We equip small-parts assembly and packing cells, and need a four-axis SCARA robot arm to move parts between stations.
It will be sold with our existing controller, as a middle-priced product.

1. Volume: 1,000 a year.
2. Carry 5 kg, tool included, at 450 mm reach with a 200 mm vertical stroke. Return to a point within ±0.02 mm.
3. Speeds: shoulder 450°/s, elbow 690°/s, lift 2,000 mm/s, tool roll 2,400°/s.
4. Travel: shoulder at least ±140°, elbow ±130°, roll ±360°. No shoulder, elbow or lift movement may run on if control fails. Parts damaged in such a crash may be replaced.
5. Our tools clamp on a 20 mm h7 shaft end with a 14 mm bore and a flat 1 mm deep. Include a removable pointer for teaching.
6. Our pedestal top is 200 × 250 mm. It has four M10 threads: front pair 140 mm apart, rear pair 124 mm apart, rows 190 mm apart. A robot removed for service must return to the same place.
7. At most 820 mm high above the pedestal, and 25 kg.
8. Bring at least 16 signal wires and four air hoses (two 4 mm, two 6 mm, 0.5 MPa) to the outer arm. Fixtures stand close by, so nothing may snag.
9. The controller supplies 200 V motor power, at most 900 W in all, and 24 V. Its cables end in a 19-pin MIL-DTL-5015 22-14 plug and a 19-pole M16 plug. They must connect at the back.
10. The load must not sink when power fails. With the motors off and 24 V on, one person must be able to move the arm and lift by hand.
11. Keep the axis positions for a year without power, also during routine service.
12. Dry indoor use, IP20.
13. The maker is a machine builder with its own machine shop. Tooling must pay back at this volume, and assembly is by hand at benches.

# The design

**What each axis must move**

1. **Load cases.** I allow 6 kg for payload and lifting shaft, 8 kg for the outer arm and 3.5 kg for the inner arm. Stretched out, that is about 2.3 kg m² at the shoulder, and about 0.5 kg m² at the elbow. The arms turn in a level plane, so gravity tilts the two swivel joints but doesn't turn them.

2. **Lift at the wrist.** Lifting the whole arm would move 17.5 kg instead of 6 kg, so the same acceleration would need about three times the force. Only a 20 mm hollow shaft, the quill, rises and turns. Both links are 225 mm long.

**Two swivels with a hole through them**

3. **A motor in line with each gear.** A motor in the base could drive the elbow by belt and lighten the arm. But 0.02 mm at 225 mm is only 0.004 mm of belt stretch on a pulley of 50 mm radius. Each joint therefore has a hollow strain wave gear, with its own crossed roller bearing, and a frameless motor on the same axis.

4. **Ratio 50.** The elbow's 690°/s is 115 rpm, so its motor runs at 5,750 rpm of its 6,000. Ratio 80 would need 9,200 rpm. The shoulder motor runs at 3,750 rpm.

| Axis | Motor | Rated / peak | To full speed (estimate, without rotors) |
|---|---|---|---|
| Shoulder, size 25 | 400 W | 39 / 98 N m, gear-limited | 7.9 rad/s × 2.3 / 98 = 0.19 s |
| Elbow, size 20 | 200 W | 24 / 56 N m | 12 rad/s × 0.5 / 56 = 0.11 s |
| Lift | 200 W | 150 / 450 N | 2 m/s × 6 / (450 − 59) = 0.03 s |
| Roll | 100 W | 3 / 9 N m | depends on the tool |

5. **Hoses and wires inside.** An overhead conduit is easier to replace, but it must follow up to 300° of combined turn and would sweep over the fixtures. The squared diameters of cables and hoses add up to 195 mm². At 70% packing they make a 17 mm bundle, which fills about half of the 25 mm way in the shoulder and the 24 mm way in the elbow. Clamps on both sides of each joint leave 3 mm of bundle per degree: 465 mm looped in the column, and 435 mm in an S along the inner arm.

**One shaft that lifts and rolls**

6. **Ball screw spline.** Two rotary nuts act on one shaft. The spline nut sits lowest, nearest the side load. At 40 mm lead, 2,000 mm/s is 3,000 rpm, and a full-speed roll adds 400. Through the 20:35 belt the motor then makes 5,950 rpm. A 20 mm lead would need over 10,000 rpm.

7. **Roll in two belt stages.** 18:63 and 15:45 give 10.5:1, so the motor runs at 4,200 rpm. One stage from the motor's 18-tooth pulley would need a 180 mm wheel, wider than the arm. Turning the spline nut alone also lifts the quill, so the controller turns the screw nut with it.

8. **Two brakes.** The quill holds its height only while both nuts are held. The lift brake's 2 N m becomes 3.5 N m at the nut, or 550 N against 59 N of weight. The roll brake gives 0.32 × 10.5 = 3.4 N m against 0.38 N m. The level joints need none. A button on the outer arm releases both brakes from the 24 V supply.

**When control fails**

9. **Swivel stops.** At 1.5° past ±155° and ±145°, a cast lug meets a urethane block squarely. The shoulder block is 36 × 17 mm and 25 mm thick. With a modulus of 100 MPa, 70 J, without the rotor's share, crush it about 8 mm at 17 kN. This overloads the gear, so gear and block are renewed after a full-speed crash.

10. **Lift stops.** A clamped collar with a urethane ring stands at each end of the quill, 3 mm beyond the stroke. A heavy circlip backs each collar.

**Shapes that suit 1,000 a year**

- **Column, inner arm, outer arm frame:** sand-cast A356, milled and painted. Milling from solid wastes most of the block. Die casting can't form the column's room, which is wider than its rear window, without a lost core. The shapes have 1.5° draft and 2.5 mm of stock on the main machined faces. The inner arm has a 5 mm roof.
- **Cover, nose, inner arm lid:** moulded ABS with 2.5 mm walls, since they carry no arm load.
- **Motor flanges, housings and nut housing:** turned 6061-T6, so that their seats share one axis.
- **Rotor shafts and intermediate shaft:** turned C45 with ground journals.
- **Plates and brackets:** mostly laser-cut sheet, bent where needed. The lift motor's 8 mm aluminium plate stands on aluminium blocks that lead heat into the frame.
- **Mounting plate:** 170 × 220 × 25 mm aluminium. It stays on the pedestal. A round and a diamond pin locate the column, held by four M10 bolts.
- **Pointer:** an aluminium clamp and bracket with a 4 mm stainless pin.
- **Bought:** gears, motors, encoders, brakes, ball screw spline, belts, bearings, connectors and fittings.

**From bench to finished arm**

1. Build both swivel drives on the bench.
2. Bolt the column to its plate, lower in the shoulder drive, then fit stop blocks and inner arm.
3. Build the outer arm: elbow drive, spline nut, intermediate shaft, motors, then screw nut. Tension the belts by sliding the motor plates and bearing block in slots with 4 mm of travel.
4. Push the quill up through both nuts, fit the nose, and join the arms from below.
5. Draw the harness in, plugs first, from the rear plate. Tie it at mid-travel.
6. Fit user panel, battery board, lids, cover, lift stops and pointer. Set the swivel zeros with a 6 mm gauge pin before the cover goes on, and the roll zero on the quill's flat.

For service, the battery board comes out with its rear cover. The harness comes out without unsoldering.

**Check against the brief**

- **1,000 a year:** processes chosen for it. Price and tooling payback: not costed, to be worked out before patterns and moulds are ordered.
- **5 kg, 450 mm, 200 mm stroke:** reach (225 + 225 mm) and stroke met. The lift carries 59 N of its rated 150 N, but the swivels' mean torque over a work cycle and the tilting load on their bearings are still to be worked out. Full-load running is to be tested.
- **±0.02 mm:** to be tested. At full drop the quill hangs 259 mm below its nut. A side force of 100 N bends it about 0.5 mm before its grooves are counted, so it needs time to settle.
- **Speeds:** met by ratio, with motors at up to 5,950 of 6,000 rpm. Lift and elbow have little speed in reserve. A tool of 0.1 kg m² needs 42 × 0.1 / 9 = 0.47 s, or 560° of turn, to reach full roll speed and as much to stop, so it can't use that speed within ±360°. The buyer must say what inertia the tools have.
- **Travel:** met, ±155°, ±145° and ±360°. With the elbow folded, collar or tool can meet the column, so the controller must bar that room.
- **Overtravel:** stops provided, crash to be tested. Without its rotor's energy the elbow runs on an estimated 5.8°, of 6.5° before nose and inner arm meet; with it they may touch. So the elbow's blocks must meet it earlier; only ±130° is asked. The lift's ½ × 6 × 2² = 12 J, plus the share of its turning parts, has yet to be checked against ring, collar and circlip groove.
- **Tool seat and pointer:** met, 20 mm h7, 14 mm bore, flat 10 − 9 = 1 mm deep; the pointer unclamps.
- **Pedestal:** met, holes 140 and 124 mm apart in rows 190 mm apart, and the plate fits on 200 × 250 mm. Return to place: to be tested.
- **Height:** met, 734 of 820 mm with the quill on its upper stop. **Mass:** not shown yet. The estimate is 22.7 of 25 kg, so the first arm must be weighed.
- **Services:** met, 19 wires and four hoses, laid out for 0.59 MPa and with no conduit outside. The bundle bends to about 28 and 26 mm radius at the ends of travel, where 30 mm is usual. It needs a wider lay, or cables and hoses rated for 26 mm, and its life is to be tested.
- **Controller:** both connectors at the back, met; rated motor power adds up to the 900 W allowed. But the lift alone peaks at 450 × 2 = 900 W, so the controller's short-time power must be asked, with its pin layout and encoder protocol.
- **Power failure and hand movement:** holding torque met, safe lowering by hand missed. The drop before the brakes close and the effort by hand are to be tested. While the button is held, the operator carries the load. If it slips it can crush a hand. Before any arm is sold, it needs a circuit that makes the lift and roll motors slow the fall, tested with 5 kg and for the effort by hand. The model doesn't have this circuit yet. To be worked out are the contacts that join each motor's windings through resistors, a lock that keeps them open while the controller drives the motors, and a resistance that slows the fall but still lets one person move the lift.
- **Position memory:** met by calculation. Two 2.4 Ah cells at 0.24 mA last 20,000 hours, where a year has 8,760, and one keeps the counts while the other is changed.
- **IP20, dry rooms:** to be tested.

design.py (build123d, millimetres) builds the pieces and their assembly, and ends with product, the parts list, where each made piece names the folder of its shop programs. Its other words: bodies: what moves as one, the first standing still; joins: how the copies of a body hold; joints: a tree, each at 0 in the pose drawn; stops: copies that meet at the end of a range; couples: gears, screws, belts and cables; order: each copy with the way it comes from, and how far; show: about six seconds of the product at work; stands: false if it is held, hung or bolted down; mounted: what a wall, door or bench holds; yearly: how many are made in a year; spec: the ratings, loads, sizes and flows of such a product; drives: what moves each axis; tools: tool points with their payload; unit: two parts of one bought reducer or screw; harnesses: wires and cables with their ends, holds and runs, cut to length. Part 1 of 4:

FILE: design.py
"""Four-axis SCARA robot: 450 mm reach, 200 mm stroke, 5 kg payload, harness through hollow joints."""
import bisect
import functools
import itertools
import math
from typing import NamedTuple

from build123d import *


# ---- Axes
INNER_LINK, OUTER_LINK = 225, 225
J1_POSE, J2_POSE, J4_POSE = -47, -55, 12
J1_LIMIT, J2_LIMIT, J4_LIMIT = 155, 145, 360
STROKE, STROKE_LEFT = 200, 3  # the quill stands STROKE_LEFT under the top of its stroke
OVERRUN, SWIVEL_OVERRUN = 3, 1.5  # from the working limits to the buffers, in mm and in degrees
INNER_Z, OUTER_Z = 318, 370  # undersides of the arms above the foot

# ---- Shop practice
FIT, LEAD_IN = 0.04, 0.5  # play of a spigot, taken off the shaft; chamfer of mouths and ends
SEAT_PLAY, JOURNAL_PRESS = 0.03, 0.01  # bearings: bonded in the housing, where warm aluminium would lose a press fit; k5 on the shaft
PIN_PRESS = 0.02  # undersize dowel reamer
EDGE_BREAK = 0.5  # of cut edges that a hand meets
STOCK, SPOT_FACE, DRAFT, CAST_R = 2.5, 1.5, 1.5, 3  # castings
WALL, MOULD_DRAFT, BOSS_DRAFT, RIB_DRAFT, SCREW_BOSS = 2.5, 3, 1, 0.6, 7  # mouldings
INSIDE_R, OUTSIDE_R = 0.5 * WALL, 1.5 * WALL  # where two moulded walls meet
SHEET, FLANGE_SHEET = 2, 1
PITCH = {2.5: 0.45, 3: 0.5, 4: 0.7, 5: 0.8, 10: 1.5}
CLEARANCE = {2.5: 2.9, 3: 3.4, 4: 4.5, 5: 5.5, 10: 11}
COUNTERBORE = {3: 6.5, 4: 8, 5: 10, 10: 18}
COUNTERSINK = 6.72  # ISO 10642 M3
WASHER = {4: (9, 4.3, 0.8), 5: (10, 5.3, 1), 10: (20, 10.5, 2)}  # ISO 7089
CLINCH_HOLE, STUD_HOLE = 4.2, 4  # self-clinching M3 nuts and standoffs, M4 studs
DRILL_POINT = 140

# ---- Mounting plate and column (z = 0 under the foot, front toward -y)
PLATE_W, PLATE_FRONT, PLATE_BACK, PLATE_T, PLATE_CORNER = 170, -100, 120, 25, 1
FOOT_W, FOOT_T, FOOT_CORNER = 150, 15, 12
FOOT_EDGE = 2.5  # a cast chamfer, in which the milled bolt seats run out
BOLT_SQUARE, BOLT_SEAT, BOLT_SEAT_D, BOLT_SEAT_X = 120, 11.5, 80, 89.5
SEAT_BEVEL_Z = (12.7, 13.8)  # breaks the edges round the bolt seats and the ways to the pedestal bolts, across the draft of the foot's top
TRUNK_R, WAIST_R, WAIST_Z, FLARE_R = 63, 52.5, 228, 69
COLLAR_D, COLLAR_Z, COLUMN_H = 146, 276, 300
RIB_ANGLES, RIB_R, RIB_H = range(-180, 1, 30), 16, 1.5
BOX_BLEND, FOOT_BLEND = 5, 4  # where the trunk runs into the connector box and the foot
COLUMN_WALL, DOWEL, DOWEL_IN = 8, (6, 16), 10
BOX_W, BOX_BACK, BOX_H, BOX_EDGE = 96, 118, 252, 10  # the connector box
WINDOW_W, WINDOW_Z, WINDOW_LEDGE = 66, (26, 228), 14
COLLAR_BORE, SHELF_Z, SHELF_BORE, SHELF_BORE_Z = 134, 280, 100, 254
CORBEL_W, CORBEL_ROOT_Y, CORBEL_Z = 50, 50, (258, 283)  # behind the collar, under the J1 stop

# ---- Inner arm (z = 0 at its underside, x from J1 to J2)
ARM_W, ARM_H, ARM_EDGE = 124, 36, 5
BOSS_D, BOSS_H = 126, 49
NECK_D, NECK_H = 118, 16
LID_W, LID_H, LID_EDGE, SEAM = 112, 6, 3, 0.5
LID_FROM, LID_SCREW_X, LID_SCREW_Y, LUG_D = 121, (134, 212), 48.5, 11
HATCH_D, HATCH_Z, HATCH_WELL, HATCH_CIRCLE, HATCH_T = 118, 36.5, 111.8, 104, 2.5
CHANNEL_W, CHANNEL_H, PASSAGE_Y, PASSAGE_EDGE = 106, 31, (-32, 51), 4
PORCH_X, PORCH_W, PASSAGE_CORNER = (62, 112), 102, 8  # where the passage widens toward the channel
TAPE_W, TAPE_T, WALL_TAPE_X, SILL_TAPE_AT = 75, 0.3, 45, (90, 4)  # slide tape where the harness lies on the casting
GEAR_DECK = 10  # under the screws of both gears
# The harness clamp in the well over J1: radius, angle from the arm's middle and height; its screws and earth studs, in degrees to each side
ARM_CLAMP_R, ARM_CLAMP_TURN, ARM_CLAMP_Z, ARM_SCREW_ANGLE, ARM_EARTH_ANGLE = 35, 45, 8, 35, 75


# ---- Swivel stops and mastering holes
class Stop(NamedTuple):
    """A cast V between two blocks of urethane, 58 Shore D, on one link, and the cast lug of the next link that strikes them square.

    Places are measured along the lug and across from its middle plane, as it stands when it meets a block."""
    limit: float
    pad: tuple  # from and to, along the lug
    thickness: float
    height: float
    seat: float  # the ledge under the blocks
    lanes: int  # of the cutter, beside each flank

    angle = property(lambda s: 180 - s.limit - SWIVEL_OVERRUN)  # between fin and lug when they meet
    flank = property(lambda s: STOP_LUG_W / 2 + s.thickness)
    top = property(lambda s: s.seat + s.height)

    def at(self, along, across):
        """The same place with x along the fin."""
        point = Vector(along, -across).rotate(Axis.Z, self.angle)
        return point.X, point.Y


J1_STOP = Stop(J1_LIMIT, pad=(84, 120), thickness=25, height=17, seat=293.5, lanes=2)
J2_STOP = Stop(J2_LIMIT, pad=(65, 95), thickness=30, height=13, seat=37, lanes=1)
STOP_LUG_W, J1_LUG_H, J2_LUG_H, FIN_NECK, FIN_STOCK, FIN_BEYOND, FLANK_CUTTER = 16, 23, 14, 16, 3, 2, 16
BUFFER_SLEEVE, BUFFER_WELL, BUFFER_NIP = (7, 4.3, 4), 9.5, 0.2  # a block's screw is tightened on a steel sleeve, at the bottom of a well
MASTER_PIN, MASTER_DEPTH = 6, 7
# A gauge pin goes through both links with J1 at -150 and J2 at 120 degrees: its radius, and its angle on the moving link
J1_MASTER, J2_MASTER = (98, -30), (61, 60)

# ---- Outer arm (z = 0 at its underside, x from J2 to the quill)
RIM_Z, FRAME_WALL = 43, 5
FRAME_ROWS = [(0, 61, 55), (9, 61.7, 58), (24, 62.4, 61), (RIM_Z + STOCK, 63.2, 62.7)]  # z, radius at the elbow, radius at the quill
# Rings of the cover from below the rim to the crown: x, z and radius at the back; the same at the front; arch between them
COVER_ROWS = [(-64, 19, 64, 289, 19, 63.5, 0),
              (-63, RIM_Z, 63, 287.5, RIM_Z, 62.5, 0),
              (-62, 55, 62, 286.5, 53, 62, 0),
              (-55.5, 63, 56, 284.5, 62, 61, 0),
              (-49.5, 71, 51, 282.5, 70, 60, 1),
              (-48, 85, 49.5, 279.5, 80, 59, 4),
              (-47, 107, 48.5, 275, 91, 57.5, 10),
              (-46, 133, 47.5, 269.5, 101, 56, 17),
              (-45, 156, 46.5, 264, 109, 54.5, 21),
              (-41, 170, 43, 257, 116, 50, 21),
              (-32, 178, 37, 246, 123.5, 42, 19),
              (-20, 182.5, 31, 229, 132.5, 33, 15),
              (-4, 185, 24, 205, 143, 25, 11),
              (14, 186, 18, 174, 154.5, 18, 7),
              (34, 185.5, 12, 136, 166.5, 12, 3),
              (56, 183, 6, 94, 177, 6, 0)]
QUILL_HOLE, CHIMNEY_Z, SCREW_WELL, INSERT_D, INSERT_H = 42, 109, 9, 4, 6
GATE_RIB, COVER_GATE_X, LID_GATE_X = 2.4, 280, 275  # ribs that take the mould's gate
NOSE_H = 54
NOSE_ROWS = [(46, 0), (42.5, -16), (37, -33), (27, -NOSE_H)]  # radius, z
TAIL_FROM, TAIL_W, TAIL_H, TAIL_EDGE, TAIL_SCREW_H, TAIL_BLEND = 97, 70, 9, 5, 8, 6
DECK_Z, DECK_T, DECK_D, DECK_BORE, DECK_POCKET = 25, 10, 114, 92, 110  # J2 seat
DECK_END_X, RING_END_X = 35, 198  # where deck and ring leave the walls
PAD_Z, PAD_W, PAD_CUT_W, PAD_CUT_Y = 29.5, 12, 16, 48.5
RING_Z, RING_D, SPLINE_SEAT_Z, SPLINE_BOSS_D, SPLINE_BOSS_H = 12, 104, 4, 78, 8
LUG_FLOOR_Z, LUG_FLOOR_X = 7.5, (40, 102)  # the floor is thicker over the lug of the J2 stop
COVER_SCREW_AT, COVER_SCREW_SEAT, COVER_POST_AT, COVER_POST_H = (48, 55), 33, (-22, 30), 50


# ---- Swivel drives (z = 0 where the gear sits on the motor flange, +z toward the output)
class Swivel(NamedTuple):
    name: str
    size: int  # hollow strain wave unit
    ring: float  # its output ring: diameter, start, end, bolt circle, O-ring
    ring_from: float
    height: float
    ring_circle: float
    ring_seal: float
    spline: float  # its circular spline: diameter, bolt circle, O-ring
    spline_circle: float
    spline_seal: float
    thread: int
    cam: float  # its wave generator
    journal: float  # front bearing seat of the rotor shaft
    bore: float  # of rotor shaft and wave generator
    stator: float  # frameless motor: diameters, length of the stack
    rotor: float
    stack: float
    guard: float  # seat of the cable guard, and the harness's way through it
    way: float
    spigot: float  # motor flange: spigot, rim and where it starts, bolt circle
    rim: float
    rim_z: tuple
    rim_circle: float

    housing = property(lambda j: j.stator + 6)
    housing_flange = property(lambda j: j.stator + 20)
    housing_circle = property(lambda j: j.stator + 14)
    rear_journal = property(lambda j: j.journal - 5)
    rotor_seat = property(lambda j: j.journal - 2)
    encoder_seat = property(lambda j: j.journal - 6)
    encoder = property(lambda j: j.journal + 22)
    encoder_circle = property(lambda j: j.journal + 14)
    encoder_pilot = property(lambda j: j.journal + 7)
    hub = property(lambda j: j.journal + 5)
    cam_circle = property(lambda j: (j.journal + j.bore) / 2)
    lead_r = property(lambda j: j.stator / 2 - 5.5)
    stack_end = property(lambda j: STACK_Z - j.stack)
    rear_wall = property(lambda j: j.stack_end - WINDING - 4)
    rear_bearing = property(lambda j: j.rear_wall - BEARING_W)
    housing_end = property(lambda j: j.rear_wall - REAR_WALL)
    encoder_end = property(lambda j: j.housing_end - ENCODER_H)
    guard_end = property(lambda j: j.encoder_end - 4)
    guard_seat = property(lambda j: j.height + GEAR_DECK)


J1 = Swivel("J1", size=25, ring=110, ring_from=12, height=34, ring_circle=102, ring_seal=92, spline=85, spline_circle=77, spline_seal=68,
            thread=4, cam=61, journal=40, bore=30, stator=76, rotor=48, stack=26, guard=28, way=25,
            spigot=SHELF_BORE, rim=132, rim_z=(2, 11), rim_circle=121)
J2 = Swivel("J2", size=20, ring=90, ring_from=10, height=28, ring_circle=84, ring_seal=75, spline=70, spline_circle=62, spline_seal=54,
            thread=3, cam=49, journal=35, bore=26, stator=68, rotor=42, stack=18, guard=28, way=24,
            spigot=DECK_BORE, rim=110, rim_z=(-9, -2), rim_circle=102)
GEAR_RATIO, SPLINE_SCREWS, RING_SCREWS, RIM_SCREWS = 50, 16, 12, 8
CLOCK_PIN, CLOCK_PIN_IN, CLOCK_HOLE = (4, 10), 6, 4.2  # a motor flange goes on one way only
MOTOR_SCREW_ANGLES = (45, 135, 225, 292.5)  # and so does a motor housing
FLANGE_T, PILOT_H, RECESS, HOUSING_FLANGE_T = 14, 4, 2, 5
STACK_Z, WINDING, REAR_WALL, ENCODER_H, SPRING_H = -25, 8, 11, 14, 1.5
HUB_WALL, HUB_COLLAR, HUB_GAP, HUB_SCREW_Z, HUB_SCREW_ANGLES = 2, 3.5, 0.5, 4.5, (45, 135)  # of the encoders
CAM_Z, SHAFT_END_Z = (1.5, 11.5), 3.5
BEARING_RISE, BEARING_W = 12, 7  # 68 series: outside less bore, width
SEAL_RISE, SEAL_W, SEAL_LIP = 7, 4, 1.5  # G series shaft seals, and the lip that they stop on
CORD, GROOVE_W, GROOVE_H = 1.5, 2, 1.2
GUARD_FLANGE, GUARD_FLANGE_T, GUARD_CIRCLE, GUARD_SPIGOT, GUARD_MOUTH = 47, 4, 39, 6, 3.5
LINER_D, LINER_PRESS, LINER_Z = 25, 0.1, (J2.encoder_end - 3, J2.guard_seat)  # the thin steel tube through J2
BUSH_D, BUSH_H, BUSH_FLANGE, BUSH_FLANGE_T, BUSH_SEAT_H, BUSH_MOUTH, BUSH_PLAY, BUSH_PRESS = 30, 7, 40, 1.5, 4, 2, 0.3, 0.05
BRIDGE_D, BRIDGE_W, BRIDGE_T = 62, 36, 5  # the bush's holder
J1_Z = SHELF_Z - J1.rim_z[0]  # above the foot
J2_Z = DECK_Z + J2.rim_z[1]  # in the outer arm
J1_SEAT = J1_Z + J1.height - INNER_Z  # where the gears meet the inner arm
J2_SEAT = OUTER_Z + J2_Z - J2.height - INNER_Z
WELL_FLOOR_Z, DOME_Z = J1_SEAT + GEAR_DECK + SPOT_FACE, J2_SEAT - GEAR_DECK - SPOT_FACE


# ---- Quill drives (heights in the outer arm)
class Pulley(NamedTuple):
    """An HTD pulley and the heights between which it is toothed."""
    teeth: int
    pitch: int
    z: tuple

    pitch_d = property(lambda p: p.teeth * p.pitch / math.pi)
    d = property(lambda p: round(p.pitch_d - {3: 0.76, 5: 1.14}[p.pitch], 2))
    groove = property(lambda p: {3: 1.9, 5: 3.2}[p.pitch])
    groove_circle = property(lambda p: p.d - {3: 0.6, 5: 1.1}[p.pitch])
    relief = property(lambda p: {3: 2.5, 5: 5}[p.pitch])  # the cutter that breaks the corners of the teeth
    relief_circle = property(lambda p: p.d + {3: 1.2, 5: 3.2}[p.pitch])
    flange = property(lambda p: round(p.d + 5))


class Belt(NamedTuple):
    driver: Pulley
    driven: Pulley
    length: int
    width: int

    ratio = property(lambda b: b.driven.teeth / b.driver.teeth)

    @property
    def centres(self):
        free = self.length - math.pi * (self.driver.pitch_d + self.driven.pitch_d) / 2
        return round((free + math.sqrt(free ** 2 - 2 * (self.driven.pitch_d - self.driver.pitch_d) ** 2)) / 4, 1)


LIFT_BELT = Belt(Pulley(20, 5, (56.5, 66.5)), Pulley(35, 5, (55, 68)), 325, 9)
FIRST_BELT = Belt(Pulley(18, 3, (9, 19.5)), Pulley(63, 3, (9, 20)), 252, 9)
SECOND_BELT = Belt(Pulley(15, 5, (21.5, 35)), Pulley(45, 5, (21.5, 35)), 330, 12)
LOWER_FLANGE_Z = FIRST_BELT.driven.z[1]  # a flange under each rim of the second belt keeps it off the first belt's wheel
J3_X = OUTER_LINK - LIFT_BELT.centres
IDLER_X = OUTER_LINK - SECOND_BELT.centres
J4_X = IDLER_X - FIRST_BELT.centres
TAKE_UP = 4  # length of the slots in which the belts are tensioned


class Servo(NamedTuple):
    square: float
    length: float
    cap: float  # the encoder's diameter
    pilot: float
    circle: float
    thread: int
    shaft: float
    shaft_l: float
    shoulder: float  # from the flange to the pulley
    key: float
    keyway: float  # from the axis, DIN 6885
    end_thread: int
    plate: float  # thickness of the plate under it
    sockets: dict  # their mouths, which all face the elbow


J3_MOTOR = Servo(square=60, length=70, cap=48, pilot=50, circle=70, thread=5, shaft=14, shaft_l=30, shoulder=6, key=5, keyway=9.3, end_thread=5,
                 plate=8, sockets={"power": (-20, 20, 60), "encoder": (-28, -6, 62)})
J4_MOTOR = Servo(square=40, length=100, cap=38, pilot=30, circle=46, thread=4, shaft=8, shaft_l=25, shoulder=5, key=3, keyway=5.4, end_thread=3,
                 plate=5, sockets={"power": (-23, 6, 70), "brake": (-23, -6, 70), "encoder": (-23, -6, 90)})
SERVO_FLANGE, SERVO_CAP = 5, 20
SERVO_SOCKETS = {"power": (6.2, 7.3, 7.3), "encoder": (3.2, 9.2, 4.6), "brake": (3.2, 4.2, 4.6)}  # Micro-Fit 2x2, JST GH 6, JST GH 2
STAND_L, STAND_H, STAND_Y, STAND_SCREW_X = 50, 40, 43, 20  # under the J3 motor's plate
POST_STUD, POST_THREAD = 8, 10
J3_PLATE_Z = PAD_Z + STAND_H
J3_PLATE, J4_PLATE, J4_WINGS = ((-30.5, 43), 103), ((-20, 20), 58), (18, 106)
RIB_X, RIB_Y, J4_SLOT_AT = 68, 25, (91, 46.5)
BRAKE_D, BRAKE_H, BRAKE_CIRCLE, BRAKE_EAR, BRAKE_SPACER, BRAKE_HUB = 62, 17, 72, 3, 15, (47, 55.5)
END_WASHER, END_PLATE_T = (20, 5.3, 3), 1.5  # they bridge a hub's bore and clamp it with the shaft's end screw: M5 at 5 N m, M4 at 3, M3 at 1.3
BLOCK_L, BLOCK_W, BLOCK_Z, BLOCK_BOSS, BLOCK_PLAY, BLOCK_SCREW_X = 66, 38, (-2, 1), 34, 0.2, 25
IDLER_BEARING, IDLER_BEARING_Z, IDLER_SPACER = (12, 28, 8), (-3, 7), (15, 12.2, 2)  # 6001, with a spacer between the inner rings
BLOCK_BOTTOM, BLOCK_TOP = IDLER_BEARING_Z[0] - 1.5, IDLER_BEARING_Z[1] + IDLER_BEARING[2]
IDLER_WEB_Z, IDLER_RECESS = BLOCK_TOP + 1, 48
IDLER_BORE, IDLER_SHOULDER = 10, 24
IDLER_JOURNAL, IDLER_PULLEY_SEAT = IDLER_BEARING[0] + JOURNAL_PRESS, IDLER_BORE + 0.03
# Ball screw spline 20 x 40 with two rotary nuts
QUILL_D, QUILL_BORE, QUILL_LEAD, QUILL_STARTS, QUILL_Z = 20, 14, 40, 2, (-110, 333)
NUT_FLANGE_T, NUT_RING_H = 6, 21
SPLINE_NUT = dict(ring=56, flange=72, circle=64, nose=43.5, pulley_circle=36, z=(-48, 16))
SCREW_NUT = dict(ring=48, flange=64, circle=56, nose=39, pulley_circle=31, z=(64, 109))
HOUSING_D, HOUSING_BORE, HOUSING_FOOT, HOUSING_FOOT_T, HOUSING_CIRCLE = 84, 77, 102, 5, 93.5
HOUSING_ANGLES, HOUSING_OPEN_X, HOUSING_ROOF_Z, SCREW_SEAT_Z = (-95, -32, 32, 95), -14, 71, 79
HOUSING_TOP = SCREW_SEAT_Z + RECESS


class Circlip(NamedTuple):
    """A DIN 471 ring and its groove."""
    groove: float
    groove_w: float
    d: float
    t: float


IDLER_CLIP, QUILL_CLIP = Circlip(11.5, 1.1, 15.7, 1), Circlip(19, 1.85, 26.6, 1.75)  # the quill's is of the heavy type

# ---- Collars, buffers and the pin holder
COLLAR_OD, COLLAR_H, BUFFER_H, BUFFER_BORE, SLIT = 38, 12, 8, 19.5, 1.5
CLAMP_SEAT_Y, COLLAR_SCREW_X = 5, 13.5
LOWER_BUFFER_Z = SPLINE_NUT["z"][0] - OVERRUN - STROKE_LEFT - BUFFER_H
UPPER_BUFFER_Z = SCREW_NUT["z"][1] + OVERRUN + STROKE - STROKE_LEFT
QUILL_CLIP_Z = LOWER_BUFFER_Z - COLLAR_H - QUILL_CLIP.t, UPPER_BUFFER_Z + BUFFER_H + COLLAR_H  # behind each collar
QUILL_FLAT, QUILL_FLAT_L = 9, 28  # from the axis; it clocks the tool, and J4 is mastered on it
TOOL_X, TOOL_W, TOOL_H, TOOL_NECK_D, TOOL_NECK_H = (-22, 17), 36, 30, 33, 6
TOOL_Z = QUILL_CLIP_Z[0] - TOOL_NECK_H - TOOL_H
HOLDER_T, HOLDER_REACH, HOLDER_Z = 7, 48, (-48, -28)
PIN_D, PIN_X, PIN_Z, PIN_POINT = 4, 34, (-80, 25), 10

# ---- Panels, brackets and boards
BEND_R, PANEL_PLAY, PANEL_HOLE, PANEL_THREAD = 2, 0.3, 3.8, 9
REAR_W, REAR_SCREW_X, CONNECTOR_PLATE_Z, SERVICE_COVER_Z = 92, 40, (16, 144), (145, 240)
AIR_Z, BASE_AIR = 56, [(-24, 4), (-8, 6), (8, 6), (24, 4)]  # across the plate, hose
USER_SOCKET_AT, SIGNAL_SOCKET_AT, POWER_SOCKET_AT, EARTH_AT = (17, 86), (-17, 86), (-8, 121), [(19, 130), (27, 120)]
LOCK_WASHER, RING_TERMINAL, STUD_L = (8, 4.3, 0.5), 0.8, 8  # earth points; the washer is DIN 6798
FOOT_EARTH_X, LEG_EARTH_Z = -40, 112
SOCKET_THREAD, SOCKET_NOSE, SOCKET_BACK = 18, (16, 14), 12  # M16 sockets to IEC 61076-2-106: panel thread, coupling thread, depth behind the panel
INLET_FLANGE, INLET_T, INLET_SCREW_SPAN, INLET_BODY, INLET_NOSE = 41.3, 3.2, 31.75, 31.8, (34.9, 19)  # MIL-DTL-5015, shell 22
BUTTON_THREAD, BUTTON_D, BUTTON_PLUNGER, BUTTON_PROUD = 10, 12, 6, 3
FITTING, FITTING_BACK, ELBOW_DROP, ELBOW_TURN = {4: 9, 6: 11}, 14, 11, 8  # thread for each hose
BASE_CLAMP_W, BASE_CLAMP_Z, BASE_CLAMP_Y, BASE_TIE_Y = 30, (28, 44), 33, 40
LEG_W, LEG_Y, LEG_TOP, LEG_FOOT_W, LEG_FOOT_Y, LEG_SCREW_Y = 58, 31, 158, 22, 51, 44
PANEL_W, PANEL_Z, PANEL_SKIRT_Z, PANEL_SCREW_Z, PANEL_SCREW_X = 60, 162, 145, 151, 20
ARM_AIR, ARM_SOCKET_AT, BUTTON_AT = [(57, -8, 4), (66, -22, 6), (66, 22, 6), (57, 8, 4)], (83, 7), (80, -14)
WELL_X, WELL_W, WELL_Z, WELL_H, WELL_CORNER = (48, 97), 63, PANEL_Z + SHEET, 25, 6
EAR_AT, EAR_R = (90, 24), 5
ELBOW_TIE_X, ELBOW_TIE_Z, BAR_Z, BAR_W, BAR_SCREW_X, TIE_GAP = -9, 145, 135, 14, 24, 10
TIE_SLOT, TIE_SPAN, TIE_MOUNT, HARNESS_PAD = (5, 2.5), 12, (12.5, 3.4), (BAR_W, 9, 1.5)
BOARD_T, BOARD_HOLE, BOARD_STANDOFF, BASE_BOARD_Z, ARM_BOARD_Z = 1.6, 3.2, 6, 186, 82
ENCODER_NETS, BRAKE_NETS = ["+5V", "GND", "SD+", "SD-", "VBAT", "GND"], ["COIL", "GND"]
BUTTON_NETS = ["COIL", None, "+24V"]  # the only plug of three poles, so that button and brakes can't change places
BUS_NETS = ["+24V", "GND", "SD+", "SD-", "VBAT", "BRAKE", "SCREEN"]
SIGNAL_NETS = ["VIN", "GND", "SD+", "SD-", "VIN", "GND", "SCREEN", "BRAKE_IN"]


class Board(NamedTuple):
    size: tuple
    screw_x: float
    screw_y: tuple
    cell_y: tuple = ()  # of its AA holders

    screws = property(lambda b: [(x, y) for x in (-b.screw_x, b.screw_x) for y in b.screw_y])


BATTERY_BOARD, JUNCTION_BOARD = Board((60, 76), 25, (13, -34), (-3, -21)), Board((LEG_W, 46), 24, (7, -19))
CELL_PEG, CELL_PEG_AT = 2.65, (23.25, -6)


# ---- Modelling helpers
def polar(radius, angle, x=0):
    return x + radius * math.cos(math.radians(angle)), radius * math.sin(math.radians(angle))


def bolt_circle(diameter, count, start=0, x=0):
    return [polar(diameter / 2, start + 360 * k / count, x) for k in range(count)]


def both_sides(*spots):
    return [(x, side * y) for x, y in spots for side in (1, -1)]


def slope(degrees):
    return math.tan(math.radians(degrees))


def steps(start, *lands, inside=False, edge=LEAD_IN):
    """Lathe contour as (diameter, z), from start through lands of (diameter, to z), with a chamfer on each free corner."""
    way, points = -1 if inside else 1, []
    for k, (d, end) in enumerate(lands):
        for z, along, other in ((start, 1, k - 1), (end, -1, k + 1)):
            rise = way * (d - lands[other][0]) / 2 if 0 <= other < len(lands) else 2 * edge
            c = min(edge, 0.6 * rise)
            points += [(d - way * 2 * c, z), (d, z + along * c)][::along] if c > 0 else [(d, z)]
        start = end
    return points


def half_section(outside, inside=()):
    """The sketch of a turned piece, from its two contours."""
    inside = inside or [(0, outside[0][1]), (0, outside[-1][1])]
    with BuildSketch(Plane.XZ) as section:
        Polygon(*[(d / 2, z) for d, z in [*outside, *inside[::-1]]], align=None)
    return section.sketch


def disc(d, z0, z1, spots=((0, 0),), mode=Mode.ADD, draft=0):
    """Cylinders that are d across at z0; with draft they narrow toward z1."""
    r0, r1 = d / 2, d / 2 - abs(z1 - z0) * slope(draft)
    with Locations(*[(x, y, (z0 + z1) / 2) for x, y in spots]):
        if draft:
            Cone(*((r0, r1) if z1 > z0 else (r1, r0)), abs(z1 - z0), mode=mode)
        else:
            Cylinder(r0, abs(z1 - z0), mode=mode)


def cast_well(d, mouth, floor, x=0, mode=Mode.ADD):
    """A round hollow of a casting, d across at its mouth, with draft and a filleted floor."""
    with BuildPart(mode=Mode.PRIVATE) as well:
        disc(d, mouth, floor, [(x, 0)], draft=DRAFT)
        fillet(well.edges().group_by(Axis.Z)[-(floor > mouth)], CAST_R)
    add(well.part, mode=mode)


def tube(d, bore, z0, z1, mode=Mode.ADD):
    revolve(half_section([(d, z0), (d, z1)], [(bore, z0), (bore, z1)]), Axis.Z, mode=mode)


def block(x, y, z, mode=Mode.ADD):
    """A box between three pairs of coordinates."""
    with Locations((sum(x) / 2, sum(y) / 2, sum(z) / 2)):
        Box(abs(x[1] - x[0]), abs(y[1] - y[0]), abs(z[1] - z[0]), mode=mode)


def span(width, middle=0):
    return middle - width / 2, middle + width / 2


def oblong(x, width, z, corner=None, y=0):
    """A level sketch from x[0] to x[1], with round ends or with corners of that radius."""
    with BuildSketch(Plane.XY.offset(z)) as plan:
        with Locations((sum(x) / 2, y)):
            if corner:
                RectangleRounded(x[1] - x[0], width, corner)
            else:
                SlotOverall(x[1] - x[0], width)
    return plan.sketch


def two_rounds(r0, r1, distance, z=0):
    """A level sketch of two circles, at x = 0 and x = distance, joined by their tangents."""
    angle = math.degrees(math.acos((r0 - r1) / distance))
    with BuildSketch(Plane.XY.offset(z)) as plan:
        with BuildLine():
            back = ThreePointArc(polar(r0, angle), (-r0, 0), polar(r0, -angle))
            front = ThreePointArc(polar(r1, -angle, distance), (distance + r1, 0), polar(r1, angle, distance))
            Line(back @ 1, front @ 0)
            Line(front @ 1, back @ 0)
        make_face()
    return plan.sketch


def hexagon(across_flats, z0, z1, mode=Mode.ADD):
    with BuildSketch(Plane.XY.offset(z0)) as plan:
        RegularPolygon(across_flats / 2, 6, major_radius=False)
    extrude(plan.sketch, z1 - z0, mode=mode)


def face_at(part, axis, at):
    """The largest face that lies across an axis at that place."""
    return part.faces().filter_by(axis).filter_by_position(axis, *span(0.01, at)).sort_by(SortBy.AREA)[-1]


class Holes(NamedTuple):
    """Like holes: their mouths, the way out of them, diameter, full depth, and how they are made."""
    mouths: list
    out: tuple
    d: float
    depth: float
    kind: str = "drill"  # drill, flat, tap, ream, sink, or seat: a bored pocket with a lead-in

    @property
    def pilot(self):
        """Diameter and full depth of the drilled hole."""
        if self.kind == "tap":
            return self.d - PITCH[self.d], self.depth + 2 * PITCH[self.d]
        return (round(self.d - 0.2, 1), self.depth + 1) if self.kind == "ream" else (self.d, self.depth)

    def places(self, lift=0):
        """Where screws stand, lift above the mouths."""
        return [Plane(Vector(mouth) + Vector(self.out) * lift, z_dir=self.out).location for mouth in self.mouths]


UP, DOWN, BACK, FRONT, RIGHT, LEFT = (0, 0, 1), (0, 0, -1), (0, 1, 0), (0, -1, 0), (1, 0, 0), (-1, 0, 0)


def holes(spots, z, out, d, depth, kind="drill"):
    return Holes([(x, y, z) for x, y in spots], out, d, depth, kind)


def drill(table):
    """Cuts every hole of a table out of the part in hand."""
    tools = []
    for hole in table.values():
        core, deep = hole.pilot
        point = [(0, -deep - core / 2 / slope(DRILL_POINT / 2)), (core, -deep)]
        stepped = [*point, (core, -hole.depth), (hole.d, -hole.depth), (hole.d, 0)]
        contour = {"drill": [*point, (hole.d, 0)], "tap": stepped, "ream": stepped, "sink": [(0, -hole.d / 2), (hole.d, 0)],
                   "flat": [(0, -deep), (hole.d, -deep), (hole.d, 0)],
                   "seat": [(0, -deep), (hole.d, -deep), (hole.d, -LEAD_IN), (hole.d + 2 * LEAD_IN, 0)]}[hole.kind]
        with BuildPart(mode=Mode.PRIVATE) as tool:
            with BuildSketch(Plane.XZ):
                Polygon(*[(d / 2, z) for d, z in contour], (0, 0), align=None)
            revolve(axis=Axis.Z)
        tools += [place * tool.part for place in hole.places()]
    if tools:
        add(tools, mode=Mode.SUBTRACT)


# ---- Hole patterns
FOOT_BOLTS = both_sides((BOLT_SQUARE / 2, BOLT_SQUARE / 2), (-BOLT_SQUARE / 2, BOLT_SQUARE / 2))
BOLT_SEATS = both_sides((BOLT_SEAT_X, BOLT_SQUARE / 2), (-BOLT_SEAT_X, BOLT_SQUARE / 2))
FOOT_DOWELS, PEDESTAL_BOLTS = [(-66, 0), (66, 0)], [(side * x, y) for x, y in ((70, -86), (62, 104)) for side in (1, -1)]
CONNECTOR_SCREWS, SERVICE_SCREWS = ([(x, z) for x in span(2 * REAR_SCREW_X) for z in (low + 14, high - 14)] for low, high in (CONNECTOR_PLATE_Z, SERVICE_COVER_Z))
HATCH_SCREWS = bolt_circle(HATCH_CIRCLE, 3, -45)
LID_SCREWS = both_sides(*[(x, LID_SCREW_Y) for x in LID_SCREW_X], polar(LID_SCREW_Y, 45, INNER_LINK))
ARM_CLAMP_SCREWS = [polar(ARM_CLAMP_R, angle) for angle in span(2 * ARM_SCREW_ANGLE, ARM_CLAMP_TURN)]
PADS = [(RIB_X, RIB_Y), J4_SLOT_AT, *((x, STAND_Y) for x in span(2 * STAND_SCREW_X, J3_X))]
J3_PLATE_SCREWS, J4_PLATE_SCREWS, LEG_SCREWS = both_sides(*PADS[2:]), both_sides(J4_SLOT_AT), both_sides((RIB_X, LEG_SCREW_Y))
BLOCK_SCREWS = [(x, 0) for x in span(2 * BLOCK_SCREW_X, IDLER_X)]
BRAKE_SCREWS = bolt_circle(BRAKE_CIRCLE, 3)
NOSE_SCREWS = both_sides((130, 24), (165, 24))
COVER_SCREWS, COVER_POSTS = both_sides(COVER_SCREW_AT), both_sides((OUTER_LINK + COVER_POST_AT[0], COVER_POST_AT[1]))
EAR_SCREWS = both_sides(EAR_AT)
INLET_SCREWS = both_sides(*[(x, INLET_SCREW_SPAN / 2) for x in span(INLET_SCREW_SPAN)])
BASE_CLAMP_SCREWS = [(x, BASE_CLAMP_Z[0] + 5) for x in (-8, 8)]


def rim_screws(j):
    return bolt_circle(j.rim_circle, RIM_SCREWS, 180 / RIM_SCREWS)


def spline_screws(j):
    return bolt_circle(j.spline_circle, SPLINE_SCREWS, 180 / SPLINE_SCREWS)


def ring_screws(j, x=0):
    return bolt_circle(j.ring_circle, RING_SCREWS, x=x)


def motor_screws(j):
    return [polar(j.housing_circle / 2, angle) for angle in MOTOR_SCREW_ANGLES]


def guard_screws(x=0):
    return bolt_circle(GUARD_CIRCLE, 2, 90, x)


def housing_screws(x=0):
    return [polar(HOUSING_CIRCLE / 2, angle, x) for angle in HOUSING_ANGLES]


def servo_screws(motor):
    return bolt_circle(motor.circle, 4, 45)


# ---- The fins of the swivel stops
J1_FIN, J2_FIN = Rot(0, 0, 90), Pos(INNER_LINK, 0) * Rot(0, 0, 180)  # on the column, and on the inner arm


def flank_lanes(stop, fin):
    """Both ends of each way that the cutter takes beside a fin, from outside inward."""
    ends = (stop.pad[1] + FLANK_CUTTER, stop.pad[0])
    lanes = [[stop.at(along, stop.flank - FLANK_CUTTER * (0.5 + 0.8 * k)) for along in ends] for k in reversed(range(stop.lanes))]
    return [[(fin * Pos(x, side * y)).position for x, y in lane] for side in (1, -1) for lane in lanes]


def cut_flanks(stop, fin):
    with BuildSketch(Plane.XY.offset(stop.seat)) as plan:
        for start, finish in flank_lanes(stop, fin):
            SlotCenterPoint((start + finish) / 2, finish, FLANK_CUTTER)
    extrude(plan.sketch, stop.height, mode=Mode.SUBTRACT)


def buffer_seats(stop, fin):
    """The middle of each block's back, with z toward the lug."""
    x, y = stop.at(sum(stop.pad) / 2, stop.flank)
    return [fin * Pos(x, side * y, stop.seat + stop.height / 2) * Rot(0, 0, side * stop.angle) * Rot(-side * 90, 0, 0) for side in (1, -1)]


def buffer_threads(stop, fin):
    return {f"Buffer screw {n}": Holes([tuple(seat.position)], tuple(Plane(seat).z_dir), 4, 8.5, "tap") for n, seat in enumerate(buffer_seats(stop, fin), 1)}


# ---- Mounting plate and column
J1_FIN_Y = [round(J1_STOP.at(along, J1_STOP.flank)[0]) + way * FIN_BEYOND for along, way in zip(J1_STOP.pad, (-1, 1))]
PLATE_HOLES = {"Foot bolts": holes(FOOT_BOLTS, PLATE_T, UP, 10, PLATE_T + 3, "tap"),
               "Dowels": holes(FOOT_DOWELS, PLATE_T, UP, DOWEL[0], DOWEL_IN, "ream"),
               "Pedestal bolts": holes(PEDESTAL_BOLTS, PLATE_T, UP, CLEARANCE[10], PLATE_T + 1),
               "Pedestal bolt heads": holes(PEDESTAL_BOLTS, PLATE_T, UP, COUNTERBORE[10], 11, "flat")}


def make_mounting_plate():
    with BuildPart() as plate:
        block(span(PLATE_W), (PLATE_FRONT, PLATE_BACK), (0, PLATE_T))
        fillet(plate.edges().filter_by(Axis.Z), PLATE_CORNER)
        chamfer(plate.edges().filter_by(Plane.XY), EDGE_BREAK)
        drill(PLATE_HOLES)
        chamfer([edge for edge in plate.edges().filter_by(GeomType.CIRCLE).group_by(Axis.Z)[-1] if math.isclose(2 * edge.radius, COUNTERBORE[10])], EDGE_BREAK)
    return plate.part


def gable(width, z0, z1, edge, y):
    """An upright sketch whose top falls from the parting plane x = 0 by the draft."""
    eaves = z1 - width / 2 * slope(DRAFT)
    with BuildSketch(Plane.XZ.offset(-y)) as front:
        Polygon((-width / 2, z0), (width / 2, z0), (width / 2, eaves), (0, z1), (-width / 2, eaves), align=None)
        if edge:
            fillet(front.vertices().group_by(Axis.Y)[1], edge)
    return front.sketch


def core_section(width, z0, z1, edge, y):
    """An upright sketch with draft above and below, and round corners."""
    fall = width / 2 * slope(DRAFT)
    with BuildSketch(Plane.XZ.offset(-y)) as front:
        Polygon((-width / 2, z0 + fall), (0, z0), (width / 2, z0 + fall), (width / 2, z1 - fall), (0, z1), (-width / 2, z1 - fall), align=None)
        fillet([v for v in front.vertices() if abs(v.X) > 1], edge)
    return front.sketch


def column_corbel():
    """The bracket behind the collar, as cast, from which the fin of the J1 stop is milled."""
    heel, tip = J1_FIN_Y
    with BuildPart() as corbel:
        with BuildSketch(Plane.YZ) as side:
            Polygon(*zip((CORBEL_ROOT_Y, tip), CORBEL_Z), (tip, J1_STOP.top + STOCK), (heel - STOCK, J1_STOP.top + STOCK),
                    (heel - STOCK, COLUMN_H + 1 + STOCK), (CORBEL_ROOT_Y, COLUMN_H + 1 + STOCK), align=None)
            fillet(side.vertices().sort_by(Axis.Y)[1], 2 * CAST_R)
        extrude(amount=CORBEL_W / 2, taper=DRAFT)
        fillet(corbel.edges().group_by(Axis.X)[-1].filter_by(GeomType.LINE).sort_by(Axis.Z)[0], CAST_R)
        mirror(about=Plane.YZ)
    return corbel.part


@functools.cache
def column_skin():
    """The column as cast, lying on its side: foot, ribbed trunk, flare, collar, connector box and the fin of the J1 stop."""
    half, fall = FOOT_W / 2, FOOT_W / 2 * slope(DRAFT)
    back = BOX_BACK + STOCK + fall
    with BuildPart() as skin:
        extrude(core_section(FOOT_W + 4, -STOCK - fall, FOOT_T, 1, back), back + half + fall)
        with BuildSketch(Plane.XY.offset(-FOOT_T)) as plan:
            Polygon((-half, -half), (0, -half - fall), (half, -half), (half, back - fall), (0, back), (-half, back - fall), align=None)
            fillet([v for v in plan.vertices() if abs(v.X) > 1], FOOT_CORNER)
        extrude(amount=COLUMN_H, mode=Mode.INTERSECT)
        split(bisect_by=Plane.YZ)
        chamfer([edge for edge in skin.edges() if edge.center().Z > BOLT_SEAT and edge.center().X > 1], FOOT_EDGE)
        mirror(about=Plane.YZ)
        extrude(gable(BOX_W, 0, BOX_H, BOX_EDGE, back), back)
        extrude(plan.sketch, COLUMN_H, mode=Mode.INTERSECT)
        with BuildSketch(Plane.YZ):
            with BuildLine():
                trunk = Line((TRUNK_R, FOOT_T / 2), (WAIST_R, WAIST_Z))
                flare = TangentArc(trunk @ 1, (FLARE_R, COLLAR_Z - 1), tangent=trunk % 1)
                Polyline(flare @ 1, (COLLAR_D / 2, COLLAR_Z + 1), (COLLAR_D / 2, COLUMN_H - 2), (COLLAR_D / 2 - 3, COLUMN_H + STOCK),
                         (0, COLUMN_H + STOCK + fall), (0, FOOT_T / 2), trunk @ 0)
            make_face()
        revolve(axis=Axis.Z)
        lean = math.degrees(math.atan2(TRUNK_R - WAIST_R, WAIST_Z - FOOT_T / 2))
        with Locations(*[Rot(0, 0, a) * Pos(TRUNK_R + RIB_H - RIB_R, 0, FOOT_T / 2) * Rot(0, -lean, 180) for a in RIB_ANGLES]):
            Cylinder(RIB_R, BOX_H, align=(Align.CENTER, Align.CENTER, Align.MIN))
        fillet([edge for edge in skin.edges() if math.isclose(abs(edge.center().X), BOX_W / 2, abs_tol=0.01)
                and edge.center().Y < TRUNK_R and edge.length > BOX_H / 2], BOX_BLEND)
        with BuildSketch(Plane.YZ):
            with BuildLine():
                cove = RadiusArc((TRUNK_R + FOOT_BLEND, FOOT_T - STOCK), (TRUNK_R - 1, FOOT_T + 2 * FOOT_BLEND), 4 * FOOT_BLEND)
                Polyline(cove @ 1, (WAIST_R, FOOT_T - STOCK), cove @ 0)
            make_face()
        revolve(axis=Axis.Z)
        add(column_corbel())
    return skin.part


@functools.cache
def column_core(prints=30):
    """The room in the column, with its ways out below, above and behind."""
    foot, waist, throat = 2 * (TRUNK_R - COLUMN_WALL), 2 * (WAIST_R - COLUMN_WALL), SHELF_BORE - 2 * STOCK
    mouth, ledge = COLLAR_BORE - 2 * STOCK, BOX_BACK - WINDOW_LEDGE
    with BuildPart() as core:
        extrude(core_section(BOX_W - 2 * COLUMN_WALL, FOOT_T - 4, BOX_H - COLUMN_WALL, 5, ledge), ledge)
        fillet(core.edges().group_by(Axis.Y)[-1], CAST_R)
        revolve(half_section([(foot, -prints), (foot, FOOT_T / 2), (waist, WAIST_Z), (throat, SHELF_BORE_Z - 2), (throat, SHELF_Z + STOCK - 0.5),
                              (mouth, SHELF_Z + STOCK), (mouth, COLUMN_H + prints)]), Axis.Z)
        extrude(core_section(WINDOW_W, *WINDOW_Z, 6, BOX_BACK + prints), prints + 2 * WINDOW_LEDGE)
    return core.part


COLUMN_HOLES = {"Foot bolts": holes(FOOT_BOLTS, 0, DOWN, CLEARANCE[10], FOOT_T),
                "Dowels": holes(FOOT_DOWELS, 0, DOWN, DOWEL[0], DOWEL[1] - DOWEL_IN + 1, "ream"),
                "Ways to the pedestal bolts": holes(PEDESTAL_BOLTS[2:], 0, DOWN, COUNTERBORE[10], FOOT_T, "flat"),
                "Mastering": holes([(0, J1_MASTER[0])], J1_STOP.top, UP, MASTER_PIN, MASTER_DEPTH, "ream"),
                "Collar": holes([(0, 0)], COLUMN_H, UP, COLLAR_BORE, COLUMN_H - SHELF_Z, "seat"),
                "Motor flange seat": holes([(0, 0)], SHELF_Z, UP, SHELF_BORE, SHELF_Z - SHELF_BORE_Z, "seat"),
                "Motor flange screws": holes(rim_screws(J1), SHELF_Z, UP, 4, 8, "tap"),
                "Clocking pin": holes([(J1.rim_circle / 2, 0)], SHELF_Z, UP, CLOCK_PIN[0], CLOCK_PIN_IN, "ream"),
                "Earth screw": Holes([(FOOT_EARTH_X, BOX_BACK, FOOT_T / 2)], BACK, 4, 9, "tap"),  # for the site's own earth lead
                "Rear plate screws": Holes([(x, BOX_BACK, z) for x, z in CONNECTOR_SCREWS + SERVICE_SCREWS], BACK, 4, 8, "tap")}


def make_column():
    with BuildPart() as column:
        add(column_skin())
        add(column_core(), mode=Mode.SUBTRACT)
        block(span(2 * FOOT_W), span(2 * FOOT_W), (0, J1_STOP.top), Mode.INTERSECT)
        block(span(2 * FOOT_W), (BOX_BACK, FOOT_W), (0, BOX_H), Mode.SUBTRACT)
        block(span(2 * FOOT_W), (-FOOT_W, J1_FIN_Y[0]), (COLUMN_H, J1_STOP.top), Mode.SUBTRACT)
        cut_flanks(J1_STOP, J1_FIN)
        disc(BOLT_SEAT_D, BOLT_SEAT, FOOT_T + 1, BOLT_SEATS, Mode.SUBTRACT)
        for d, spots in ((BOLT_SEAT_D, BOLT_SEATS), (COUNTERBORE[10], PEDESTAL_BOLTS[2:])):
            disc(d, *SEAT_BEVEL_Z, spots, Mode.SUBTRACT, draft=-45)
        foot, fin = (face_at(column.part, Axis.Z, z).outer_wire().edges() for z in (0, J1_STOP.top))
        back = face_at(column.part, Axis.Y, BOX_BACK).edges().sort_by(Axis.Z)[1:]
        chamfer([*foot, *fin, *back], EDGE_BREAK)
        drill(COLUMN_HOLES | buffer_threads(J1_STOP, J1_FIN))
    return column.part


# ---- Swivel drives
def flange_contours(j):
    low, top = -FLANGE_T - RECESS, max(j.rim_z[1], PILOT_H)
    outside = [(j.spigot - FIT, j.rim_z[0]), (j.rim, j.rim_z[1])]
    inside = [(j.housing_flange, -FLANGE_T), (j.journal + BEARING_RISE + SEAT_PLAY, BEARING_W - FLANGE_T),
              (j.journal + SEAL_RISE, -SEAL_LIP), (j.journal + 3, 0), (j.spline, PILOT_H)]
    if top > PILOT_H:
        inside.append((j.spline + 2, top))
    else:
        outside.append((j.spigot - FIT, top))
    return steps(low, *outside), steps(low, *inside, inside=True, edge=0.4)


def flange_holes(j):
    gear, rim = spline_screws(j), j.rim_z[1] - j.rim_z[0]
    table = {"Gear screws": holes(gear, -FLANGE_T, DOWN, CLEARANCE[j.thread], FLANGE_T + 1),
             "Gear screw heads": holes(gear, -FLANGE_T, DOWN, COUNTERBORE[j.thread], j.thread + 1, "flat"),
             "Motor screws": holes(motor_screws(j), -FLANGE_T, DOWN, 3, 6, "tap"),
             "Rim screws": holes(rim_screws(j), j.rim_z[0], DOWN, CLEARANCE[4], rim + 1),
             "Clocking pin": holes([(j.rim_circle / 2, 0)], j.rim_z[0], DOWN, CLOCK_HOLE, rim + 1)}
    if j is J1:
        table["Rim screw heads"] = holes(rim_screws(j), j.rim_z[1], UP, COUNTERBORE[4], 4, "flat")
    return table


def make_motor_flange(j):
    """Carries the gear on one face and the motor's front bearing and seal in the other."""
    with BuildPart() as flange:
        revolve(half_section(*flange_contours(j)), Axis.Z)
        drill(flange_holes(j))
    return flange.part


def housing_contours(j):
    low = j.housing_end - RECESS
    outside = steps(low, (j.encoder_pilot - FIT, j.housing_end), (j.housing, -FLANGE_T - HOUSING_FLANGE_T), (j.housing_flange - FIT, -FLANGE_T))
    inside = steps(low, (j.rear_journal + 5, j.rear_bearing - SPRING_H), (j.rear_journal + BEARING_RISE, j.rear_wall),
                   (j.stator - 3, j.stack_end), (j.stator, -FLANGE_T), inside=True)
    return outside, inside


def housing_holes(j):
    return {"Motor screws": holes(motor_screws(j), -FLANGE_T, UP, CLEARANCE[3], HOUSING_FLANGE_T + 1),
            "Encoder screws": holes(bolt_circle(j.encoder_circle, 2, 90), j.housing_end, DOWN, 3, 7, "tap"),
            "Motor leads": holes([(j.lead_r, 0)], j.housing_end, DOWN, 6, REAR_WALL + 1)}


def make_motor_housing(j):
    with BuildPart() as housing:
        revolve(half_section(*housing_contours(j)), Axis.Z)
        drill(housing_holes(j))
    return housing.part


def shaft_contours(j, oversize=JOURNAL_PRESS):
    """The hollow rotor shaft, with both journals so much over their bearings' bores."""
    end = j.encoder_end + 2
    outside = steps(end, (j.encoder_seat - FIT, j.rear_bearing + LEAD_IN), (j.rear_journal + oversize, j.rear_wall),
                    (j.rotor_seat - FIT, STACK_Z), (j.journal + 3, -FLANGE_T), (j.journal + oversize, SHAFT_END_Z), edge=0.3)
    return outside, steps(end, (j.bore, SHAFT_END_Z), inside=True, edge=0.3)


def shaft_holes(j):
    return {"Wave generator screws": holes(bolt_circle(j.cam_circle, 4), SHAFT_END_Z, UP, 2.5, 5, "tap")}


def make_rotor_shaft(j):
    with BuildPart() as shaft:
        revolve(half_section(*shaft_contours(j)), Axis.Z)
        drill(shaft_holes(j))
    return shaft.part


def guard_contours(j):
    """The J1 guard runs through its drive; that of J2 is the socket of a thin steel liner."""
    top = j.guard_seat + GUARD_FLANGE_T
    if j is J1:
        low, inside = j.guard_end, [(j.way + 1, j.guard_end), (j.way, j.guard_end + 2)]
    else:
        low = j.guard_seat - GUARD_SPIGOT
        inside = [*steps(low, (LINER_D - LINER_PRESS, top), inside=True, edge=0.3)[:2], (LINER_D - LINER_PRESS, j.guard_seat), (j.way, j.guard_seat)]
    return steps(low, (j.guard - 0.1, j.guard_seat), (GUARD_FLANGE, top), edge=0.3), [*inside, (j.way, top)]


def guard_holes(j):
    return {"Screws": holes(guard_screws(), j.guard_seat + GUARD_FLANGE_T, UP, CLEARANCE[3], GUARD_FLANGE_T + 1)}


def make_cable_guard(j):
    """Keeps the harness off the rotor shaft; its mouth is rounded where the harness turns into the inner arm."""
    with BuildPart() as guard:
        revolve(half_section(*guard_contours(j)), Axis.Z)
        fillet(guard.edges().filter_by(GeomType.CIRCLE).group_by(Axis.Z)[-1].sort_by(SortBy.RADIUS)[0], GUARD_MOUTH)
        drill(guard_holes(j))
    return guard.part


def make_cable_liner():
    with BuildPart() as liner:
        tube(LINER_D, J2.way, *LINER_Z)
    return liner.part

BUSH_HOLDER_HOLES = {"Encoder seat": holes([(0, 0)], -RECESS, DOWN, J2.encoder, RECESS, "seat"),
                     "Flange recess": holes([(0, 0)], 0, DOWN, BUSH_FLANGE + 1, BUSH_FLANGE_T + BUSH_PLAY, "flat"),
                     "Bush seat": holes([(0, 0)], BUSH_FLANGE_T + BUSH_PLAY, DOWN, BUSH_D, BRIDGE_T - 1, "seat"),
                     "Screws": holes(bolt_circle(J2.encoder_circle, 2), BRIDGE_T, UP, CLEARANCE[3], BRIDGE_T + 1)}


def make_bush_holder():
    """Centred on the J2 encoder's rim, and screwed down with it, metal on metal."""
    with BuildPart() as holder:
        disc(BRIDGE_D, -RECESS, BRIDGE_T)
        block(span(2 * BRIDGE_D), span(BRIDGE_W), (-RECESS, BRIDGE_T), Mode.INTERSECT)
        drill(BUSH_HOLDER_HOLES)
    return holder.part


CABLE_BUSH = (steps(BUSH_PLAY, (BUSH_FLANGE, BUSH_PLAY + BUSH_FLANGE_T), (BUSH_D + BUSH_PRESS, BUSH_H), edge=0.3),
              [*steps(BUSH_PLAY, (LINER_D + BUSH_PLAY, BUSH_SEAT_H), (J2.way, BUSH_H), inside=True, edge=0.3)[:-2], (J2.way, BUSH_H)])


def make_cable_bush():
    """Steadies the liner's free end and covers its edge. It turns with the harness's upper tie; its flange is caught under the holder."""
    with BuildPart() as bush:
        revolve(half_section(*CABLE_BUSH), Axis.Z)
        fillet(bush.edges().filter_by(GeomType.CIRCLE).group_by(Axis.Z)[-1].sort_by(SortBy.RADIUS)[0], BUSH_MOUTH)
    return bush.part


# ---- Inner arm
J2_FIN_CORNER = J2_STOP.at(J2_STOP.pad[1] + FIN_BEYOND + FIN_STOCK, J2_STOP.flank - FIN_STOCK)
J2_FIN_X = INNER_LINK - round(J2_FIN_CORNER[0])
SILL_X = LID_FROM + SEAM + WALL  # where the passage's floor ends


@functools.cache
def inner_arm_skin():
    """The inner arm as cast, parted at its underside."""
    with BuildPart() as skin:
        extrude(oblong((-ARM_W / 2, INNER_LINK + ARM_W / 2), ARM_W, 0), ARM_H, taper=DRAFT)
        fillet(skin.edges().group_by(Axis.Z)[-1], ARM_EDGE)
        disc(BOSS_D, 0, BOSS_H + STOCK, [(INNER_LINK, 0)], draft=DRAFT)
        disc(HATCH_D, HATCH_Z + STOCK, ARM_H - ARM_EDGE, draft=-DRAFT)
        with BuildSketch(Plane.XY.offset(ARM_H - 1)) as fin:
            wide, narrow = J2_FIN_CORNER[1], FIN_NECK / 2
            side = [(INNER_LINK, narrow), (J2_FIN_X + (wide - narrow) / slope(J2_STOP.angle), narrow), (J2_FIN_X, wide)]
            Polygon(*side, *[(x, -y) for x, y in side[::-1]], align=None)
            fillet(fin.vertices(), CAST_R)
        extrude(amount=BOSS_H + STOCK - ARM_H + 1, taper=DRAFT)
        extrude(oblong((0, LID_FROM), LID_W, 0, 4), -LID_H)
        draft([face for face in skin.faces() if -LID_H + 1 < face.center().Z < -1], Plane.XY, -MOULD_DRAFT)
        fillet(skin.edges().group_by(Axis.Z)[0], LID_EDGE)
        disc(NECK_D, -NECK_H - STOCK, 0, draft=-DRAFT)
        lug = oblong((J1.ring / 2 - 5, J1_STOP.pad[1]), STOP_LUG_W, -LID_H, 2)
        extrude(lug, LID_H - J1_LUG_H - SPOT_FACE, taper=DRAFT)
        extrude(lug, LID_EDGE, taper=-DRAFT)
        extrude(oblong((0, J1_STOP.pad[0] - STOCK), ARM_W, -NECK_H - STOCK, 2), -J1_LUG_H, taper=-DRAFT, mode=Mode.SUBTRACT)  # it steps over the collar
        cast_well(J1.ring - 2 * STOCK, -NECK_H - STOCK, J1_SEAT - STOCK, mode=Mode.SUBTRACT)
    return skin.part


def lugs(spots, z0, z1, mode=Mode.SUBTRACT):
    """Screw lugs that run out into the nearest wall of the inner arm."""
    with BuildSketch(Plane.XY.offset(z0)) as plan:
        for x, y in spots:
            outward = math.degrees(math.atan2(y, x - min(max(x, 0), INNER_LINK) * (x > LID_FROM)))
            with Locations(Pos(x, y) * Rot(0, 0, outward) * Pos(LUG_D / 2, 0)):
                SlotCenterToCenter(LUG_D, LUG_D)
    extrude(plan.sketch, z1 - z0, taper=-DRAFT, mode=mode)


def channel_plan(z):
    """The opening under the inner arm."""
    with BuildSketch(Plane.XY.offset(z)) as plan:
        start, half = SILL_X, CHANNEL_W / 2
        with BuildLine():
            sides = Polyline((INNER_LINK, half), (start, half), (start, -half), (INNER_LINK, -half))
            ThreePointArc(sides @ 1, (INNER_LINK + half, 0), sides @ 0)
        make_face()
        fillet(plan.vertices().group_by(Axis.X)[0], 5)
    return plan.sketch


def passage_section(x, y):
    with BuildSketch(Plane.YZ.offset(x)) as section:
        with Locations((sum(y) / 2, (WELL_FLOOR_Z + CHANNEL_H) / 2)):
            RectangleRounded(y[1] - y[0], CHANNEL_H - WELL_FLOOR_Z, PASSAGE_CORNER)
    return section.sketch


@functools.cache
def inner_arm_core():
    """The way of the harness: a well over J1, a passage with rounded mouths, the channel, and a dome under J2."""
    with BuildPart() as mouth:
        disc(HATCH_WELL, HATCH_Z + STOCK, -NECK_H, draft=DRAFT)
        extrude(passage_section(0, PASSAGE_Y), PORCH_X[0])
        fillet(mouth.edges(Select.NEW), PASSAGE_EDGE)
        block((HATCH_SCREWS[1][0], SILL_X), (HATCH_SCREWS[0][1], ARM_W), (WELL_FLOOR_Z, HATCH_Z), Mode.INTERSECT)
    with BuildPart() as core:
        extrude(channel_plan(0), CHANNEL_H, taper=DRAFT)
        fillet(core.edges().group_by(Axis.Z)[-1], CAST_R)
        cast_well(J2.ring + 7, CHANNEL_H - 5, DOME_Z, INNER_LINK)
        extrude(passage_section(PORCH_X[1], span(PORCH_W)), SILL_X + PASSAGE_CORNER - PORCH_X[1])
        loft([passage_section(x, y) for x, y in zip(PORCH_X, (PASSAGE_Y, span(PORCH_W)))], ruled=True)
        add(mouth.part)
        cast_well(HATCH_WELL, HATCH_Z + STOCK, WELL_FLOOR_Z)
        with BuildSketch(Plane.XZ):
            with Locations((SILL_X - PASSAGE_EDGE, WELL_FLOOR_Z - PASSAGE_EDGE)):
                Rectangle(2 * PASSAGE_EDGE, 2 * PASSAGE_EDGE, align=Align.MIN)
                Circle(PASSAGE_EDGE, mode=Mode.SUBTRACT)
        extrude(amount=PORCH_W / 2 - PASSAGE_CORNER, both=True)
        lugs(HATCH_SCREWS, HATCH_Z + STOCK, 0)
        lugs(LID_SCREWS, 0, ARM_H)
        disc(LUG_D, ARM_CLAMP_Z + SPOT_FACE, 0, ARM_CLAMP_SCREWS, Mode.SUBTRACT, -2 * DRAFT)
    return core.part


def gear_seat_holes(j, x, mouth, seat, out):
    """What the inner arm has for one gear: pilot, seal seat, way for the guard, and screws from inside."""
    way, inward = out[2], tuple(-v for v in out)
    inside = seat - way * GEAR_DECK
    return {f"{j.name} gear seat": holes([(x, 0)], mouth, out, j.ring, abs(mouth - seat), "seat"),
            f"{j.name} seal seat": holes([(x, 0)], seat, out, j.hub + SEAL_RISE, SEAL_W, "seat"),
            f"{j.name} hub relief": holes([(x, 0)], seat - way * SEAL_W, out, j.hub + 3, 1, "flat"),
            f"{j.name} guard seat": holes([(x, 0)], seat - way * (SEAL_W + 1), out, j.guard, GEAR_DECK - 2, "seat"),
            f"{j.name} gear screws": holes(ring_screws(j, x), seat, out, CLEARANCE[j.thread], GEAR_DECK + 2),
            f"{j.name} guard screws": holes(guard_screws(x), seat - way * (SEAL_W + 1), out, 3, 8, "tap"),
            f"{j.name} screw faces": holes(ring_screws(j, x), inside - 4 * way, inward, COUNTERBORE[4], 4, "flat"),
            f"{j.name} guard face": holes([(x, 0)], inside - 2 * way, inward, GUARD_FLANGE + 2, 2, "flat")}


INNER_ARM_HOLES = {**gear_seat_holes(J1, 0, -NECK_H, J1_SEAT, DOWN), **gear_seat_holes(J2, INNER_LINK, BOSS_H, J2_SEAT, UP),
                   "J1 mastering": holes([polar(*J1_MASTER)], ARM_H, UP, MASTER_PIN, ARM_H + LID_H + 1, "ream"),
                   "J2 mastering": holes([(INNER_LINK - J2_MASTER[0], 0)], BOSS_H, UP, MASTER_PIN, MASTER_DEPTH, "ream"),
                   "Shoulder lid screws": holes(HATCH_SCREWS, HATCH_Z, UP, 3, 7, "tap"),
                   "Lid screws": holes(LID_SCREWS, 0, DOWN, 3, 7, "tap"),
                   "Clamp faces": holes(ARM_CLAMP_SCREWS, ARM_CLAMP_Z + 2, UP, LUG_D + 3, 2, "flat"),
                   "Clamp screws": holes(ARM_CLAMP_SCREWS, ARM_CLAMP_Z, UP, 5, 9.5, "tap")}


def neck_edge(arm):
    return face_at(arm, Axis.Z, -NECK_H).outer_wire().edges().sort_by(SortBy.LENGTH)[-1]


def make_inner_arm():
    with BuildPart() as arm:
        add(inner_arm_skin())
        add(inner_arm_core(), mode=Mode.SUBTRACT)
        block((-ARM_W, INNER_LINK + ARM_W), span(2 * ARM_W), (-J1_LUG_H, BOSS_H), Mode.INTERSECT)
        disc(ARM_W + 2, HATCH_Z, BOSS_H, mode=Mode.SUBTRACT)
        block((-ARM_W, J1_STOP.pad[0]), span(2 * ARM_W), (-J1_LUG_H, -NECK_H), Mode.SUBTRACT)
        cut_flanks(J2_STOP, J2_FIN)
        for z in (-J1_LUG_H, 0, BOSS_H):
            chamfer(face_at(arm.part, Axis.Z, z).outer_wire().edges(), EDGE_BREAK)
        chamfer(neck_edge(arm.part), EDGE_BREAK)
        drill(INNER_ARM_HOLES | buffer_threads(J2_STOP, J2_FIN))
    return arm.part
